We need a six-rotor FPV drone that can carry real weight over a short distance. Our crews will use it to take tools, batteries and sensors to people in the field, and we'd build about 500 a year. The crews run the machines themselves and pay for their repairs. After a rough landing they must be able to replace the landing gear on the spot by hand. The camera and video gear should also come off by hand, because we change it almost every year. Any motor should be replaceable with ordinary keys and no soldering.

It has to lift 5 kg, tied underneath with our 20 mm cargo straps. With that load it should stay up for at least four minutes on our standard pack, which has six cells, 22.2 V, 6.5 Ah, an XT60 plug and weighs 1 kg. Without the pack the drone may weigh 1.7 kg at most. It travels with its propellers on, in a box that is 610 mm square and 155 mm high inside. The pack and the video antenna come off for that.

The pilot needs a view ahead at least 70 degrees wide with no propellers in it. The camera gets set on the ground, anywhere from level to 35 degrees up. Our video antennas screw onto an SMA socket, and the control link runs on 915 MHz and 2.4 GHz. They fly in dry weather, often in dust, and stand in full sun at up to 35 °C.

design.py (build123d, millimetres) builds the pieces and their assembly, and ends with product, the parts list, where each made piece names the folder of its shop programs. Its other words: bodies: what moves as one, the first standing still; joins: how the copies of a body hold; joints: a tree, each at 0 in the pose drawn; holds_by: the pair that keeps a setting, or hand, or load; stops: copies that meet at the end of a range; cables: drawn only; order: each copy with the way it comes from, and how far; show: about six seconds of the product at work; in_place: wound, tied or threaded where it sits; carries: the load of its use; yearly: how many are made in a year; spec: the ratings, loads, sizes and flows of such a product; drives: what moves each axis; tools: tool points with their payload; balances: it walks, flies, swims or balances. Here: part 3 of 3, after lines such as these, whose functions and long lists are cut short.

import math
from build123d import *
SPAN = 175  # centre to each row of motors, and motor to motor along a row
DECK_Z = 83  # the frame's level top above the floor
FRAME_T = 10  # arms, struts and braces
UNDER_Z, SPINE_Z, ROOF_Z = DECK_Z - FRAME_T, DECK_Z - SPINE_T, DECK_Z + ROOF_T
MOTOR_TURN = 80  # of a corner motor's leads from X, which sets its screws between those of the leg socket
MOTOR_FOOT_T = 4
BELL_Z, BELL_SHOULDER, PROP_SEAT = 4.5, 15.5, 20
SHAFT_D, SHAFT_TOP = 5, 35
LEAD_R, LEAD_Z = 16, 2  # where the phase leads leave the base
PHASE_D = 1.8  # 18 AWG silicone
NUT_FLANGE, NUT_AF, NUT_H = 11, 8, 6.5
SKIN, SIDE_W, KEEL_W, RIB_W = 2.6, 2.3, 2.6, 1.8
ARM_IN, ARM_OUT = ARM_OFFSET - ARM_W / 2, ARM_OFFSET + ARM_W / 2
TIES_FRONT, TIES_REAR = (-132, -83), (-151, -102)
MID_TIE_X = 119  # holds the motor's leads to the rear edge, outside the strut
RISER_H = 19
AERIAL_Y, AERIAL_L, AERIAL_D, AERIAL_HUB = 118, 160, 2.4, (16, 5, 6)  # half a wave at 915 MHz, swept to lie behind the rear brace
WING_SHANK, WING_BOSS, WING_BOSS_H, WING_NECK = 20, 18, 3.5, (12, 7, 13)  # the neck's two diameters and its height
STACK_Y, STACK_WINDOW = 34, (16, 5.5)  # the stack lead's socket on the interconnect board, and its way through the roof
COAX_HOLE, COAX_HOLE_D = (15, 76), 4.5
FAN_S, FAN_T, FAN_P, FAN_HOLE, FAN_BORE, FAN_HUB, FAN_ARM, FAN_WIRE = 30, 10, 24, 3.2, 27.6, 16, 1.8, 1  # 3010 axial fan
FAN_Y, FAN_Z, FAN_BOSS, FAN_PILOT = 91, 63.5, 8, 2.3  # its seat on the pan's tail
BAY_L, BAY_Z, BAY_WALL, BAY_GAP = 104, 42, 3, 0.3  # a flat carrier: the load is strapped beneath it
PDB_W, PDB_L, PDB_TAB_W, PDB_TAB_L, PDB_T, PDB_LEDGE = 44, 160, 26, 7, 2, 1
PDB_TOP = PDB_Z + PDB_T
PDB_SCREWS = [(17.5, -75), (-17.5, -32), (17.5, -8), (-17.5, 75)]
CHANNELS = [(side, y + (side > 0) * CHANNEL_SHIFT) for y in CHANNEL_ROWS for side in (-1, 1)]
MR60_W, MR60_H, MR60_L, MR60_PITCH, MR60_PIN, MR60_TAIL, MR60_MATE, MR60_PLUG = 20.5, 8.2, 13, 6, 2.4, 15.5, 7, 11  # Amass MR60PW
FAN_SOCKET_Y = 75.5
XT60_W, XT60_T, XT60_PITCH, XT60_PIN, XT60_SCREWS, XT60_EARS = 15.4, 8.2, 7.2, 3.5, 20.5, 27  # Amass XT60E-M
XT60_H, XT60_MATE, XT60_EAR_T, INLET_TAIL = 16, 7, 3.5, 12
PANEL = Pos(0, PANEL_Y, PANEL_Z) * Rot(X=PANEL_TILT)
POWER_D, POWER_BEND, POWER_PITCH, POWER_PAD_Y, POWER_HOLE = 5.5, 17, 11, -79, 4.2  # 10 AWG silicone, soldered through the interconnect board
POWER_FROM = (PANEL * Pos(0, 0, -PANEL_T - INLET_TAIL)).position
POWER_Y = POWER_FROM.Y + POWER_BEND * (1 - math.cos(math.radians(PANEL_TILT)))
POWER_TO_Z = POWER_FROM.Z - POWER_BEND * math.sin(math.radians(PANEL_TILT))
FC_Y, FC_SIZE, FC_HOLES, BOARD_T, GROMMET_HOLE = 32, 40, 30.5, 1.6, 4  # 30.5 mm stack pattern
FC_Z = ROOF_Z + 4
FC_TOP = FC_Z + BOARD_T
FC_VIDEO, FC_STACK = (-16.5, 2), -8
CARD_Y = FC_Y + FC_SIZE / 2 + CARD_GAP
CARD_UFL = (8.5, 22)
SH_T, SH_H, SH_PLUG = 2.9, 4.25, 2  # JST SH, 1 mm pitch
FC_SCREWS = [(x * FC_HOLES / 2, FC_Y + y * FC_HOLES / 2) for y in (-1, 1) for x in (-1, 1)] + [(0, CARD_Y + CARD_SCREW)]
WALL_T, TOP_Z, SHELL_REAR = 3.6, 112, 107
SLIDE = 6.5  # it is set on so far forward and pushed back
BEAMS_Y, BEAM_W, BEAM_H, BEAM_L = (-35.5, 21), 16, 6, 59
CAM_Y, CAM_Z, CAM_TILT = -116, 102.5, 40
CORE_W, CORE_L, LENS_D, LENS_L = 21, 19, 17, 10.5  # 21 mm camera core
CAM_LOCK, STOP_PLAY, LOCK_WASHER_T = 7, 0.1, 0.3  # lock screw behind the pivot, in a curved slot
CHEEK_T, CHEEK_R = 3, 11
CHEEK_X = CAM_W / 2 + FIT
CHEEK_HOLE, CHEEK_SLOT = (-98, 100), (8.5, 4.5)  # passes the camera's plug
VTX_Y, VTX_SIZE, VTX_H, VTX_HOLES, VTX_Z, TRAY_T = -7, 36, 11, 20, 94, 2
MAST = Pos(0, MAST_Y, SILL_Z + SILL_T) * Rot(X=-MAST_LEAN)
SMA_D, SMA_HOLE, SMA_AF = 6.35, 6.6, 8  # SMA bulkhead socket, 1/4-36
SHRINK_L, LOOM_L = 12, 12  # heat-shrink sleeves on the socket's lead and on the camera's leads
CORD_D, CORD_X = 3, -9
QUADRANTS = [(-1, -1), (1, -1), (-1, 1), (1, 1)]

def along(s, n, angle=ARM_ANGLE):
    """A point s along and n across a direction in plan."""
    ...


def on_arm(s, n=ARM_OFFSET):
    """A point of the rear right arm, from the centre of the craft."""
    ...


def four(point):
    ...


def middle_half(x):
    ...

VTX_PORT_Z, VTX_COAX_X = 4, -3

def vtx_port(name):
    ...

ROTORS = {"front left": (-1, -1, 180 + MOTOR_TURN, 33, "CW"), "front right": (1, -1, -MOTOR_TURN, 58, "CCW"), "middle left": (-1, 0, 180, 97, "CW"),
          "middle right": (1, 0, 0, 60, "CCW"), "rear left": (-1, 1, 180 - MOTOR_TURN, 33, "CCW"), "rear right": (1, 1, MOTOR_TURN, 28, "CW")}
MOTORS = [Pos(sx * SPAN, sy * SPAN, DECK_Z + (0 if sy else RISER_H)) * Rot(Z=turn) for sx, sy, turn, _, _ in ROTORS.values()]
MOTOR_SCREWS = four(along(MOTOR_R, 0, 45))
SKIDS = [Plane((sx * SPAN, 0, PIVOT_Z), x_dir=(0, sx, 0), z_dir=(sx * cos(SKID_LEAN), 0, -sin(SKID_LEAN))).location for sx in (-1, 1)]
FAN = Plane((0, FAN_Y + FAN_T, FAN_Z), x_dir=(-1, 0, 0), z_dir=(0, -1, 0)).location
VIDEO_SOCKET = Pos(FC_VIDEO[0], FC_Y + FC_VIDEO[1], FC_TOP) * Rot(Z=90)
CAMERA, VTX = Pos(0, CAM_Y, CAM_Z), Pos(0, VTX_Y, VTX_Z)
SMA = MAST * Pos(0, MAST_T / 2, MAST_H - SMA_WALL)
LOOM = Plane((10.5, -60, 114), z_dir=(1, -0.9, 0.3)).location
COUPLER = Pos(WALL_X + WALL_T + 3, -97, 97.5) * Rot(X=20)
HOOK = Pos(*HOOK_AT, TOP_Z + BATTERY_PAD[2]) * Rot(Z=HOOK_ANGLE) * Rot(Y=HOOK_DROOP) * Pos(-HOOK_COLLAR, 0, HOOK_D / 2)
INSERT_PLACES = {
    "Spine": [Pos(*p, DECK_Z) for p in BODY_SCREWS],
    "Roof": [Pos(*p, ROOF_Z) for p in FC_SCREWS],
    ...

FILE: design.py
# ---------------------------------------------------------------- product

GREEN, BLACK, BLUE = "#26352a plastic", "#1c1c1e plastic", "#1763c4 paint"
MOTOR = "brushless outrunner motor 2807, 1300 KV, 6S, 38 A, shaft 5"
COOLING_FAN = "axial fan 30 x 30 x 10, 24 V, 1.2 W, 7 m3/h"
RATED_TORQUE, PEAK_TORQUE, TOP_RPM = 0.16, 0.28, 21000  # 22 A and 38 A at 7.3 mN m an ampere
PAYLOAD_KG = 5
UP, DOWN = [0, 0, 1], [0, 0, -1]


def printed(folder, finish):
    return {"folder": folder, "material": "ASA", "finish": finish}


def moulded(folder, finish):
    return {"folder": folder, "material": "PA6-GF30", "finish": finish}


def bought(name, material, finish, grams, **more):
    return {"bought": name, "material": material, "finish": finish, "grams": grams, **more}


def thread(male, d, pitch, start, end):
    return {"male": male, "d": d, "pitch": pitch, "from": list(start), "to": list(end)}


def copies(name, *numbers):
    """Copies 1 to n of a piece, or those numbered."""
    return [f"{name}-{k}" for k in (range(1, numbers[0] + 1) if len(numbers) == 1 else numbers)]


def way(place, axis=(0, 0, 1)):
    return list((place * Pos(*axis)).position - place.position)


def put(names, direction=None, travel=30):
    return {"put": [names] if isinstance(names, str) else names, **({"from": list(direction), "travel": travel} if direction else {})}


def lead(d, finish, *points, body="frame"):
    return {"d": d, "finish": finish, "through": [[body, list(at), list(toward)] if len(rest) == 0 else [rest[0], list(at), list(toward)] for at, toward, *rest in points]}


INSERTS, count = {}, 0
for group, places in INSERT_PLACES.items():
    INSERTS[group] = [f"Insert M3-{count + k + 1}" for k in range(len(places))]
    count += len(places)
INSERT_HOSTS = {"Spine": ["Frame-1"] * 4, "Roof": ["Centre body-1"] * 5, "Post": ["Belly pan-1"] * 4, "Board": ["Belly pan-1"] * 4, "Mast": ["Antenna mount-1"] * 2, "Pad": ["Frame-1"] * 16,
                "Riser": [riser for riser in copies("Motor riser", 2) for _ in range(4)]}
SEATED = [(insert, host, place) for group in INSERTS for insert, host, place in zip(INSERTS[group], INSERT_HOSTS[group], INSERT_PLACES[group])]
PROPELLERS = [f"Propeller {rotor[4]}-{[r[4] for r in ROTORS.values()][:k + 1].count(rotor[4])}" for k, rotor in enumerate(ROTORS.values())]


def rotor_parts(k):
    return [f"Motor bell-{k}", f"Motor magnets-{k}", f"Motor shaft-{k}", *copies("Motor bearing inner", 2 * k - 1, 2 * k)]


def motor_parts(k):
    return [f"Motor base-{k}", f"Motor stator-{k}", f"Motor windings-{k}", *copies("Motor bearing outer", 2 * k - 1, 2 * k), *rotor_parts(k)]


def with_inserts(host, *more):
    """A printed piece with its heat-set inserts, built aside."""
    return {"group": host, "steps": [put(host), *[put(insert, way(place), 10) for insert, owner, place in SEATED if owner == host], *more]}


def phase_leads():
    """Three wires from each motor to its plug on the interconnect board."""
    plug_x, plug_z, leads = PDB_W / 2 + MR60_PLUG, PDB_TOP + MR60_H / 2, []
    for (sx, sy, *_), motor, (_, plug_y) in zip(ROTORS.values(), MOTORS, CHANNELS):
        for k in (-1, 0, 1):
            if sy:
                flip = lambda p, z: (sx * p[0], sy * p[1], z)
                inward, beside, z = flip(along(-1, 0), 0), ARM_IN - PHASE_D / 2 - 0.15, UNDER_Z + FRAME_T / 2 + k * (PHASE_D + 0.2)
                ties, (exit_x, exit_y) = TIES_REAR if sy > 0 else TIES_FRONT, along(-LEAD_R, 2 * k, MOTOR_TURN)
                points = [(flip((SPAN + exit_x, SPAN + exit_y), DECK_Z + LEAD_Z), flip(along(-1, 0, MOTOR_TURN), 0)),
                          (flip(on_arm(-28, -10 + 2 * k), DECK_Z + LEAD_Z), flip(along(-1, 0.3), 0)),
                          (flip(on_arm(-48, -1.5 + 1.6 * k), DECK_Z + LEAD_Z + k), flip(along(-1, 0.3), -0.1)),
                          (flip(on_arm(-70, beside - 0.6), z), inward), (flip(on_arm(ties[1], beside), z), inward),
                          (flip(on_arm(ties[0], beside), z), inward), (flip(on_arm(ties[0] - 3, beside), z), inward),
                          ((sx * plug_x, plug_y + sy * k * MR60_PITCH, plug_z), (-sx, 0, 0))]
            else:
                edge = lambda x: middle_half(x) + PHASE_D / 2 + 0.15  # down round the arm's rear edge, and beneath the strut
                points = [((sx * (SPAN - LEAD_R), 2 * k, DECK_Z + RISER_H + LEAD_Z), (-sx, 0, 0)),
                          ((sx * (138 + 2.5 * k), 17 + 1.6 * k, DECK_Z + 4.5 - k), (-sx, 0.35, -1)),
                          *[((sx * x, edge(x), UNDER_Z + 3 - k * (PHASE_D + 0.2)), (-sx, 0, 0)) for x in (MID_TIE_X, MID_TIE_X - 3)],
                          ((sx * 101, edge(101), UNDER_Z - 3.6 - 2.4 * k), (-sx, 0, -0.5)),
                          ((sx * plug_x, plug_y + k * MR60_PITCH, plug_z), (-sx, 0, 0))]
            leads.append(lead(PHASE_D, "black rubber", *points))
    return leads


def camera_leads():
    """Video from the flight controller's plug, 5 V and ground from the transmitter by the coupler: through the sleeve, over the right shoulder and through the cheek to the camera."""
    leads, downhill, (hole_y, hole_z) = [], way(COUPLER, (0, -1, 0)), CHEEK_HOLE
    supply, controller = (VTX * vtx_port("camera") * Pos(Z=SH_PLUG)).position, (VIDEO_SOCKET * Pos(-2.5, 0, SH_H + SH_PLUG)).position
    for k, colour in zip((-1, 0, 1), ("yellow", "black", "red")):
        sleeve = [((LOOM * Pos(*along(0.7, 0, 120 * k), end * LOOM_L / 2)).position, way(LOOM)) for end in (-1, 1)]
        over = [((-10 + 1.5 * k, -43, 101.5), (0.2, -1, 0.3)), *sleeve, ((21 + 1.2 * k, -71 + 1.5 * k, 116.4), (0.7, -1, -0.2))]
        inside = [*[((x, hole_y - 0.5, hole_z - 1.1 * k), (-1, 0, 0)) for x in (CHEEK_X + CHEEK_T + 0.5, CHEEK_X - 3)], ((k, CAM_Y + CORE_L / 2 + SH_PLUG, CAM_Z), (0, -1, 0), "camera")]
        if colour == "yellow":
            leads.append(lead(1, "yellow plastic", (controller, UP), ((-20.5, 22, 103.5), (0, -1, 0)), ((-20.5, -26, 101), (0, -1, 0)), *over, ((23.5, -80, 113), (0, -1, -0.4)), ((22.5, -93, 107.5), (0, -1, -0.8)), *inside))
        else:
            into, out = ((COUPLER * Pos(1.2 * k - 0.6, v, 2)).position for v in (4, -4))
            leads.append(lead(1, f"{colour} plastic", (supply + (k, 0, 0), (0, -1, 0)), *over, ((26.5 + 2.5 * k, -80, 110), (0.2, -1, -0.7)), (into, downhill)))
            leads.append(lead(1, f"{colour} plastic", (out, downhill), ((25.5, -104.5 - 1.2 * k, 98.5), (-1, 0, 0.2)), *inside))
    return leads


# Electrics.
# Battery rail: 6S lithium pack (not fitted), 22.2 V, 25.2 V full; 15 A hovering empty, 80 A with the full payload.
#   XT60 inlet on its bracket in the nose, two 10 AWG leads, interconnect board with six hybrid capacitors (30 A of ripple) and a surge clamp, six 55 A speed controllers, each limited to 38 A.
#   The flight controller adds up the currents that the speed controllers report, holds the total to 180 A, and warns the pilot after 10 s over 100 A.
#   The full payload takes the inlet over its continuous 60 A for the 5 minutes that a pack then lasts, so it stands in open air. The motor path has no fuse, which would drop the craft.
#   Each speed controller: MR60 socket and plug, three 18 AWG leads, motor. It brakes the motor and senses its position by back-EMF.
# Video rail: a 1 A fuse of its own on the interconnect board; 0.5 A by the stack lead and the video lead to the transmitter and its fan, which gives the camera 5 V, 0.2 A.
#   That supply runs through a two-pole coupler beside the right cheek.
#   The camera's signal passes the flight controller, which writes voltage, current, charge, temperature, link and arming state into it.
#   The video antenna (not fitted) goes on the SMA socket before the battery does.
# Fan rail: a 0.25 A fuse of its own, 0.05 A. The fan draws 1 litre a second along the speed controllers, whose 20 W warm it by 17 K.
# 5 V rail: converter behind a fuse of its own on the interconnect board, 0.6 A, by the stack lead to the flight controller.
# 3.3 V rail: regulator on the flight controller, 0.35 A: processor, inertial sensor, barometer, display chip and, through its header, the radio card.
# Stack lead: video rail, two grounds, 5 V, six throttle lines, telemetry and battery sense. Stop: the pilot's arming switch or loss of the link cuts all six throttle lines;
#   pulling the battery plug isolates the craft. The twelve-way stack lead and the five-way video lead are drawn as one strand each
CABLES = [
    *phase_leads(),
    *[lead(POWER_D, f"{colour} rubber", ((side * XT60_PITCH / 2, POWER_FROM.Y, POWER_FROM.Z), way(PANEL, DOWN)), ((side * XT60_PITCH / 2, POWER_Y, POWER_TO_Z), DOWN),
           ((side * POWER_PITCH / 2, POWER_PAD_Y, PDB_TOP), DOWN)) for side, colour in ((-1, "red"), (1, "black"))],
    lead(1, "grey plastic", ((0, STACK_Y, PDB_TOP + SH_H + SH_PLUG), UP), ((0, STACK_Y, SPINE_Z), UP), ((0, STACK_Y + 6, 72), (0, 1, 0)), ((0, STACK_Y + 10, 75.5), UP),
         ((0, STACK_Y + 6, 79), (0, -1, 0)), ((0, FC_Y + FC_STACK + 4, 79), (0, -1, 0)), ((0, FC_Y + FC_STACK, DECK_Z), UP), ((0, FC_Y + FC_STACK, FC_Z - SH_H - SH_PLUG), UP)),  # flat, with a fold of slack
    *[lead(FAN_WIRE, f"{colour} plastic", ((x, FAN_Y + FAN_T - FAN_WIRE / 2, FAN_Z + FAN_S / 2), UP), ((x, FAN_Y + 6.5, 81.4), (0, -1, 0)), ((x, FAN_Y - 1, 79.5), (0, -1, 0)), ((x, FAN_SOCKET_Y + 6, 79.5), (0, -1, 0)),
           ((x, FAN_SOCKET_Y, 73.5), DOWN), ((x, FAN_SOCKET_Y, PDB_TOP + SH_H + SH_PLUG), DOWN)) for x, colour in ((-0.55, "red"), (0.55, "black"))],
    lead(1, "red plastic", ((VIDEO_SOCKET * Pos(Z=SH_H + SH_PLUG)).position, UP), ((-15, FC_Y - 4, 104), (0.2, -1, 0)), ((VTX * vtx_port("controller") * Pos(Z=SH_PLUG)).position, (0, -1, 0))),
    *camera_leads(),
    lead(1.8, "#d9b8a0 plastic", ((VTX_COAX_X, VTX_Y + VTX_SIZE / 2 + 6, VTX_Z + VTX_H - 3), (0, 1, 0)), ((0, 32, 102.5), (0.3, 1, 0.3)), ((9, 42, 111), (1, 0.5, 0.7)), ((22, 45.5, 116), (1, 0.2, 0)),
         ((29, 54, 116), (0, 1, 0)), ((20, 62.5, 114), (-1, 0.05, -0.3)), ((5, 68, 106), (-0.6, 0.8, -0.6)), ((0, 82, 97.5), (0, 1, -0.4)), ((0, 91, 93.6), (0, 1, 0)),
         ((SMA * Pos(Z=-2 - SHRINK_L)).position, way(MAST)), ((SMA * Pos(Z=-9)).position, way(MAST))),
    lead(1.1, "black plastic", ((CARD_UFL[0] + 3, CARD_Y + CARD_UFL[1], FC_TOP + 1.5), (1, 0, 0)), ((COAX_HOLE[0] + 0.5, COAX_HOLE[1] - 0.5, ROOF_Z + 1), DOWN), ((*COAX_HOLE, DECK_Z), DOWN),
         ((*COAX_HOLE, DECK_Z - SKIN), DOWN), ((9.5, 79, 75.5), (-1, 0.6, 0)), ((2.5, FAN_Y - 3, 79.5), (0, 1, 0)), ((2.5, FAN_Y + FAN_T - 1, 79.5), (0, 1, 0)), ((2.5, 105, 74.5), DOWN),
         ((1, 111.5, 68), (0, 1, 0)), ((0, AERIAL_Y, UNDER_Z), UP)),
    lead(CORD_D, "grey fabric", ((CORD_X, BEAMS_Y[1] + BEAM_W / 2 + 2, TOP_Z - BEAM_H / 2), (0, -1, 0)), ((CORD_X, BEAMS_Y[1] - BEAM_W / 2, TOP_Z - BEAM_H / 2), (0, -1, 0)), ((-20, 0, 113), (-1, -0.25, 0.35)),
         ((-30, 1.5, 114.5), (-1, 0.55, 0.05)), ((-39, 15, 116), (0, 1, 0.1)), ((-26, 29, 118), (1, 0.3, 0)), ((-8, 29.5, 120), (1, -0.15, 0)), (HOOK.position, way(HOOK, (1, 0, 0))), ((HOOK * Pos(7)).position, way(HOOK, (1, 0, 0)))),
]

product = {
    "name": "Hexacopter FPV drone",
    "yearly": 500,
    "balances": True,
    "pieces": {
        "Frame": moulded("frame", GREEN),
        "Centre body": printed("centre_body", BLACK),
        "Motor riser": printed("motor_riser", BLACK),
        "Leg socket": moulded("leg_socket", BLACK),
        "Skid": moulded("skid", BLACK),
        "Belly pan": printed("belly_pan", BLACK),
        "Payload bay": printed("payload_bay", BLACK),
        "Inlet bracket": printed("inlet_bracket", BLACK),
        "Top shell": printed("top_shell", BLACK),
        "Shell pad": {"folder": "shell_pad", "material": "foam", "finish": "black rubber"},
        "Camera housing": printed("camera_housing", "#323236 plastic"),
        "Antenna mount": printed("antenna_mount", BLACK),
        "Battery pad": {"folder": "battery_pad", "material": "rubber EPDM", "finish": "light grey rubber"},
        "Interconnect board": {"folder": "interconnect_board", "material": "FR4", "finish": "black plastic"},
        "Flight controller": {"folder": "flight_controller", "material": "FR4", "finish": "black plastic"},
        "Radio card": {"folder": "radio_card", "material": "FR4", "finish": "black plastic"},
        "Motor base": bought(MOTOR, "aluminium 7075", BLUE, 5, threads=[thread(False, 3, 0.5, (*p, 0), (*p, MOTOR_FOOT_T)) for p in MOTOR_SCREWS]),
        "Motor stator": bought(MOTOR, "silicon steel", "blackened steel", 13),
        "Motor windings": bought(MOTOR, "copper", "copper", 11),
        "Motor bearing outer": bought(MOTOR, "bearing steel", "steel", 0.6),
        "Motor bearing inner": bought(MOTOR, "bearing steel", "steel", 0.3),
        "Motor bell": bought(MOTOR, "aluminium and steel", BLUE, 9),
        "Motor magnets": bought(MOTOR, "neodymium", "nickel", 5.7),

        "Motor shaft": bought(MOTOR, "titanium", "steel", 2.2, threads=[thread(True, SHAFT_D, 0.8, (0, 0, PROP_SEAT), (0, 0, SHAFT_TOP))]),
        "Propeller CW": bought("propeller 8 x 4.5 inch, three blades, clockwise, bore 5", "PA6-GF30", "#2a2a2c plastic", 9),
        "Propeller CCW": bought("propeller 8 x 4.5 inch, three blades, anticlockwise, bore 5", "PA6-GF30", "#2a2a2c plastic", 9),
        "Propeller nut": bought("flanged nylon-insert lock nut M5, aluminium", "aluminium 7075", BLUE, 0.7, threads=[thread(False, SHAFT_D, 0.8, (0, 0, 0), (0, 0, NUT_H))]),
        "Frame bolt": {"bought": "ISO7380 M3x8", "finish": "blackened steel"},
        "Bracket bolt": {"bought": "ISO7380 M3x12", "finish": "blackened steel"},
        "Pan bolt": {"bought": "ISO7380 M3x20", "finish": "blackened steel"},
        "Large washer": bought("large or penny washer ISO7093 M3, 9 x 0.8, zinc steel", "mild steel", "zinc steel", 0.35),
        "Corner motor screw": {"bought": "ISO7380 M3x8", "finish": "blackened steel"},
        "Motor washer": bought("small washer ISO 7092 M3, 3.2 x 6 x 0.5", "steel", "blackened steel", 0.08),
        "Collar screw": {"bought": "ISO7380 M3x10", "finish": "blackened steel"},
        "Middle motor screw": {"bought": "ISO7380 M3x8", "finish": "blackened steel"},
        "Riser screw": {"bought": "ISO7380 M3x16", "finish": "blackened steel"},
        "Board screw": {"bought": "ISO7380 M3x6"},
        "Grommet screw": {"bought": "ISO7380 M3x12"},
        "Plug screw": {"bought": "ISO4762 M2.5x6", "finish": "stainless steel"},
        "Fan screw": {"bought": "TAPPING 2.9x16", "finish": "blackened steel"},
        "Mast screw": {"bought": "ISO7380 M3x10", "finish": "blackened steel"},
        "Camera screw": {"bought": "ISO4762 M2x10", "finish": "blackened steel"},
        "Pivot sleeve": bought("round spacer M2 x 7, bore 2.1, outside 3, brass", "brass", "nickel", 0.2),
        "Lock screw washer": {"bought": "ISO7089 M2", "finish": "blackened steel"},
        "Transmitter screw": {"bought": "ISO4762 M2x5"},
        "Insert M3": {"bought": "INSERT M3x4"},
        "Insert M4": {"bought": "INSERT M4x5"},
        "Wing screw": bought("wing screw M4x20 with nylon head and locking patch", "steel and PA6", BLACK, 4.6, threads=[thread(True, 4, 0.7, (0, 0, 0), (0, 0, -WING_SHANK))]),
        "Cable tie": bought("cable tie 2.5 x 100, nylon, 80 N", "pa66", "black plastic", 0.2, flexible=True),
        "Grommet": bought("flight controller damping grommet M3", "silicone", "black rubber", 0.15),
        "Speed controller": bought("brushless speed controller module 6S, 55 A, with pins, heat sink and current and temperature telemetry", "FR4 and aluminium", "black anodised", 8),
        "Motor socket": bought("MR60PW board socket, 3 poles, 30 A, 60 A peak", "PA6", "#e0a020 plastic", 4),
        "Motor plug": bought("MR60 cable plug, 3 poles, 30 A, 60 A peak", "PA6", "black plastic", 3.5),
        "Fan frame": bought(COOLING_FAN, "pbt, glass-filled", "black plastic", 5.2),
        "Fan rotor": bought(COOLING_FAN, "pbt, glass-filled, on a steel ring magnet", "dark grey plastic", 3.6),
        "Fan socket": bought("JST SH board socket, 2 poles", "PA6", "white plastic", 0.06),
        "Fan plug": bought("JST SH cable plug, 2 poles", "PA6", "white plastic", 0.05),
        "Battery inlet": bought("XT60E-M panel socket for the 22.2 V battery, 60 A, 180 A peak", "PA6", "#e0a020 plastic", 4.5, threads=[thread(False, 2.5, 0.45, (side * XT60_SCREWS / 2, 0, 0), (side * XT60_SCREWS / 2, 0, -XT60_EAR_T)) for side in (-1, 1)]),
        "Stack socket": bought("JST SH board socket, 12 poles", "PA6", "white plastic", 0.2),
        "Stack plug": bought("JST SH cable plug, 12 poles", "PA6", "white plastic", 0.15),
        "Video socket": bought("JST SH board socket, 6 poles", "PA6", "white plastic", 0.1),
        "Video plug": bought("JST SH cable plug, 6 poles", "PA6", "white plastic", 0.08),
        "Card socket": bought("pin socket 1 x 10, pitch 1.27, lying", "PA6", "black plastic", 0.3),
        "Card header": bought("pin header 1 x 10, pitch 1.27, lying", "PA6", "black plastic", 0.2),
        "Aerial connector": bought("U.FL coaxial socket with its plug", "brass", "gold", 0.1),
        "Radio aerial": bought("T dipole antenna, 900 MHz and 2.4 GHz, 160 long", "TPU", "black plastic", 3.5),
        "Video transmitter": bought("video transmitter 5.8 GHz with fan, 7 to 36 V, 10 W", "aluminium", "black anodised", 24, threads=[thread(False, 2, 0.4, (*p, 0), (*p, 4)) for p in four((VTX_HOLES / 2, VTX_HOLES / 2))]),
        "Coax plug": bought("MMCX cable plug", "brass", "gold", 0.6),
        "Camera core": bought("camera core 21 x 21 x 19 with lens, 5 V, 1 W", "aluminium and glass", "black anodised", 18, threads=[thread(False, 2, 0.4, (side * CORE_W / 2, y, 0), (side * (CORE_W / 2 - 4), y, 0)) for y in (0, CAM_LOCK) for side in (-1, 1)]),
        "Camera coupler": bought("in-line cable plug and socket, 2 poles, pitch 1.25", "PA6", "white plastic", 0.3),
        "SMA socket": bought("SMA bulkhead socket for RG178", "brass", "gold", 3, threads=[thread(True, SMA_D, 25.4 / 36, (0, 0, 1), (0, 0, 10.5))]),
        "SMA nut": bought("SMA nut 1/4-36", "brass", "gold", 0.4, threads=[thread(False, SMA_D, 25.4 / 36, (0, 0, 0), (0, 0, 2))]),
        "Coax sleeve": bought("heat-shrink sleeve 4.8, adhesive-lined", "polyolefin", "black plastic", 0.1, flexible=True),
        "Loom sleeve": bought("heat-shrink sleeve 4.8", "polyolefin", "grey plastic", 0.1, flexible=True),
        "Cord hook": bought("shock cord end hook for 3 mm cord", "steel", "nickel", 2.5),
    },
    "bodies": {
        "frame": ["Frame-1"],
        **{f"{name} rotor": [*rotor_parts(k + 1), PROPELLERS[k], f"Propeller nut-{k + 1}"] for k, name in enumerate(ROTORS)},
        "camera": ["Camera housing-1", "Camera core-1", *copies("Camera screw", 4), *copies("Pivot sleeve", 2), *copies("Lock screw washer", 2), "Video plug-4"],
        "fan rotor": ["Fan rotor-1"],
    },
    "joins": [
        *[[insert, host, "press"] for insert, host, _ in SEATED],  # knurled inserts, melted in with a hot tip
        *[[f"Insert M4-{k}", f"Leg socket-{k}", "press"] for k in range(1, 5)],  # melted in likewise
        *[[tie, "Frame-1", "tie"] for tie in copies("Cable tie", 12)],
        *[[tie, "Radio aerial-1", "tie"] for tie in copies("Cable tie", 9, 10)],
        *[[part, "Interconnect board-1", "solder"] for part in [*copies("Speed controller", 6), *copies("Motor socket", 6), "Fan socket-1", "Stack socket-1"]],
        *[[part, "Flight controller-1", "solder"] for part in ("Stack socket-2", "Video socket-1", "Card socket-1")],
        *[[part, "Radio card-1", "solder"] for part in ("Card header-1", "Aerial connector-1")],
        *[[f"Motor plug-{k}", f"Motor socket-{k}", "press"] for k in range(1, 7)],
        *[[f"Stack plug-{k}", f"Stack socket-{k}", "press"] for k in (1, 2)],
        *[[plug, socket, "press"] for plug, socket in zip(copies("Video plug", 4), ("Video socket-1", "Video transmitter-1", "Video transmitter-1", "Camera core-1"))],
        ["Fan plug-1", "Fan socket-1", "press"], ["Card header-1", "Card socket-1", "press"], ["Coax plug-1", "Video transmitter-1", "press"],
        *[[pad, "Top shell-1", "glue"] for pad in copies("Battery pad", 2)], ["Shell pad-1", "Top shell-1", "glue"],
        ["Coax sleeve-1", "SMA socket-1", "glue"],  # shrunk on over its adhesive lining
        ["Cord hook-1", "Battery pad-2", "rests"],
        ["Top shell-1", "Centre body-1", "snap"], ["Payload bay-1", "Belly pan-1", "snap"],
    ],
    "joints": [
        *[{"name": name, "type": "hinge", "on": "frame", "moves": f"{name} rotor", "at": list(motor.position), "axis": UP} for name, motor in zip(ROTORS, MOTORS)],
        {"name": "camera tilt", "type": "hinge", "on": "frame", "moves": "camera", "at": [0, CAM_Y, CAM_Z], "axis": [-1, 0, 0], "range": [0, CAM_TILT], "holds_by": ["Lock screw washer-1", "Top shell-1"]},
        {"name": "fan", "type": "hinge", "on": "frame", "moves": "fan rotor", "at": list(FAN.position), "axis": way(FAN)},
    ],
    "stops": [{"joint": "camera tilt", "at": angle, "between": ["Camera screw-3", "Top shell-1"]} for angle in (0, CAM_TILT)],
    # The speed controllers limit the current to the peak; with these propellers that is 18,500 rpm and 22 N standing, and the top speed is reached in forward flight.
    "drives": [{"joint": name, "by": [f"Motor stator-{k + 1}", f"Motor magnets-{k + 1}"], "rated": RATED_TORQUE, "peak": PEAK_TORQUE, "speed": 6 * TOP_RPM} for k, name in enumerate(ROTORS)],
    "tools": [{"on": "Payload bay-1", "at": [0, 0, BAY_Z], "payload_kg": PAYLOAD_KG}],
    "carries": [{"on": ["Payload bay-1"], "newtons": 10 * PAYLOAD_KG}, {"on": copies("Battery pad", 2), "newtons": 10}],
    "cables": CABLES,
    "order": [
        put("Frame-1"), put(INSERTS["Spine"], UP, 10), put(INSERTS["Pad"], DOWN, 10),
        with_inserts("Centre body-1"), put("@Centre body-1", UP), put(copies("Frame bolt", 2), UP),
        *[step for k in (1, 2) for step in (  # the middle motors' leads hang over the arm's rear edge until their plugs go in
            with_inserts(f"Motor riser-{k}", put(motor_parts(k + 2), UP), put(copies("Motor washer", *range(4 * k + 13, 4 * k + 17)), DOWN, 20), put(copies("Middle motor screw", *range(4 * k - 3, 4 * k + 1)), DOWN, 25)),
            put(f"@Motor riser-{k}", UP))],
        put(copies("Large washer", 8), DOWN, 10), put(copies("Riser screw", 8), DOWN, 25),
        *[put(motor_parts(k), UP) for k in (1, 2, 5, 6)], put(copies("Motor washer", 16), DOWN, 10), put(copies("Corner motor screw", 16), DOWN, 20),
        *[step for k, (_, sy) in enumerate(QUADRANTS, 1) for step in ({"group": f"socket {k}", "steps": [put(f"Leg socket-{k}"), put(f"Insert M4-{k}", (0, -sy, 0), 10)]}, put(f"@socket {k}", DOWN))],
        put(copies("Collar screw", 16), DOWN, 45),
        # The aerial's lead goes up through spine and roof while the spine is still open below.
        put("Radio aerial-1", DOWN, 15), {"put": copies("Cable tie", 9, 10), "in_place": "tied"},
        # The inlet's leads are soldered and sleeved on the bench, to the inlet and to the board; the inlet goes up through spine and roof as the pan goes on.
        {"group": "power board", "steps": [put("Interconnect board-1"), put([*copies("Speed controller", 6), *copies("Motor socket", 6), "Fan socket-1", "Stack socket-1"], UP, 15), put(["Stack plug-1", "Fan plug-1"], UP, 10)]},
        with_inserts("Belly pan-1", put("@power board", UP), put(copies("Board screw", len(PDB_SCREWS)), UP), put(["Fan frame-1", "Fan rotor-1"], (0, 1, 0), 15), put(copies("Fan screw", 2), (0, 1, 0), 20)),
        put("@Belly pan-1", DOWN), *[step for k in (3, 4, 1, 2) for step in (put(f"Motor washer-{24 + k}", UP, 10), put(f"Pan bolt-{k}", UP))],
        # The bracket is slipped over the inlet where this stands on its leads, and then seated on the roof.
        {"group": "inlet", "steps": [put("Battery inlet-1"), put("Inlet bracket-1", way(PANEL), 10), put(copies("Plug screw", 2), way(PANEL), 10)]},
        put("@inlet", UP, 2), put(copies("Bracket bolt", 2), UP, 15),
        put(copies("Motor plug", 1, 3, 5), (-1, 0, 0), 12), put(copies("Motor plug", 2, 4, 6), (1, 0, 0), 12),
        {"put": [*copies("Cable tie", 8), *copies("Cable tie", 11, 12)], "in_place": "tied"},
        {"group": "radio", "steps": [put("Radio card-1"), put(["Card header-1", "Aerial connector-1"], UP, 10), put("Grommet-5", UP, 10)]},
        {"group": "controller", "steps": [put("Flight controller-1"), put(["Video socket-1", "Card socket-1"], UP, 10), put("Stack socket-2", DOWN, 10), put("Stack plug-2", DOWN, 10),  # one lead with Stack plug-1, so plugged in as the board goes on
                                          put(copies("Grommet", 4), UP, 10), put("@radio", (0, 1, 0), 10)]},
        put("@controller", UP), put(copies("Grommet screw", len(FC_SCREWS)), UP, 15),
        {"group": "camera", "steps": [put("Camera housing-1"), put("Camera core-1", (0, 1, 0), 40), put("Video plug-4", (0, 1, 0), 15)]},
        {"group": "transmitter", "steps": [put("Video transmitter-1"), put(["Video plug-2", "Coax plug-1"], (0, 1, 0), 10), put("Video plug-3", (0, -1, 0), 10)]},
        with_inserts("Antenna mount-1", put("SMA socket-1", way(MAST, DOWN), 40), put("SMA nut-1", way(MAST), 10), put("Coax sleeve-1", way(MAST, DOWN), 30)),
        {"group": "top module", "steps": [
            put("Top shell-1"), put("@transmitter", (0, 1, 0), 70), put(copies("Transmitter screw", 4), DOWN, 10),
            put("@camera", (0, -1, 0), 40),
            *[put(names, (side, 0, 0), 15) for k, side in ((1, -1), (2, 1)) for names in ([f"Pivot sleeve-{k}", f"Lock screw washer-{k}"], copies("Camera screw", k, k + 2))],
            put("@Antenna mount-1", way(MAST)), put(copies("Mast screw", 2), way(MAST, (0, 1, 0)), 15),
            put(copies("Battery pad", 2), UP, 10), put("Shell pad-1", DOWN, 15)]},
        {"put": ["@top module"], "path": [[0, -SLIDE, 0], [0, 0, 40]]}, put(["Video plug-1", "Camera coupler-1", "Loom sleeve-1", "Cord hook-1"], UP, 10),
        *[put(f"Skid-{k}", way(place, (0, -1, 0))) for k, place in enumerate(SKIDS, 1)],
        put(copies("Wing screw", 1, 2), (0, -1, 0)), put(copies("Wing screw", 3, 4), (0, 1, 0)),
        put("Payload bay-1", (0, 1, 0), 160),
        put(PROPELLERS[:2] + PROPELLERS[4:], UP, 20), put(PROPELLERS[2:4], UP, 20), put(copies("Propeller nut", 6), UP, 15),
    ],
    "show": [
        {"move": {"camera tilt": 30}, "seconds": 1},
        {"move": {name: (-1 if rotor[4] == "CW" else 1) * 360 for name, rotor in ROTORS.items()}, "seconds": 1.5},
        {"move": {name: (-1 if rotor[4] == "CW" else 1) * 3240 for name, rotor in ROTORS.items()} | {"fan": 3240}, "seconds": 3.5, "steady": True},
        {"move": {"camera tilt": 0}, "seconds": 0.8},
    ],
    "spec": {
        "grams": 1300,
        "volts": 22.2,
        "loads": [{"on": f"Motor base-{k}", "newtons": 22, "way": UP} for k in range(1, 7)],  # full thrust
    },
}
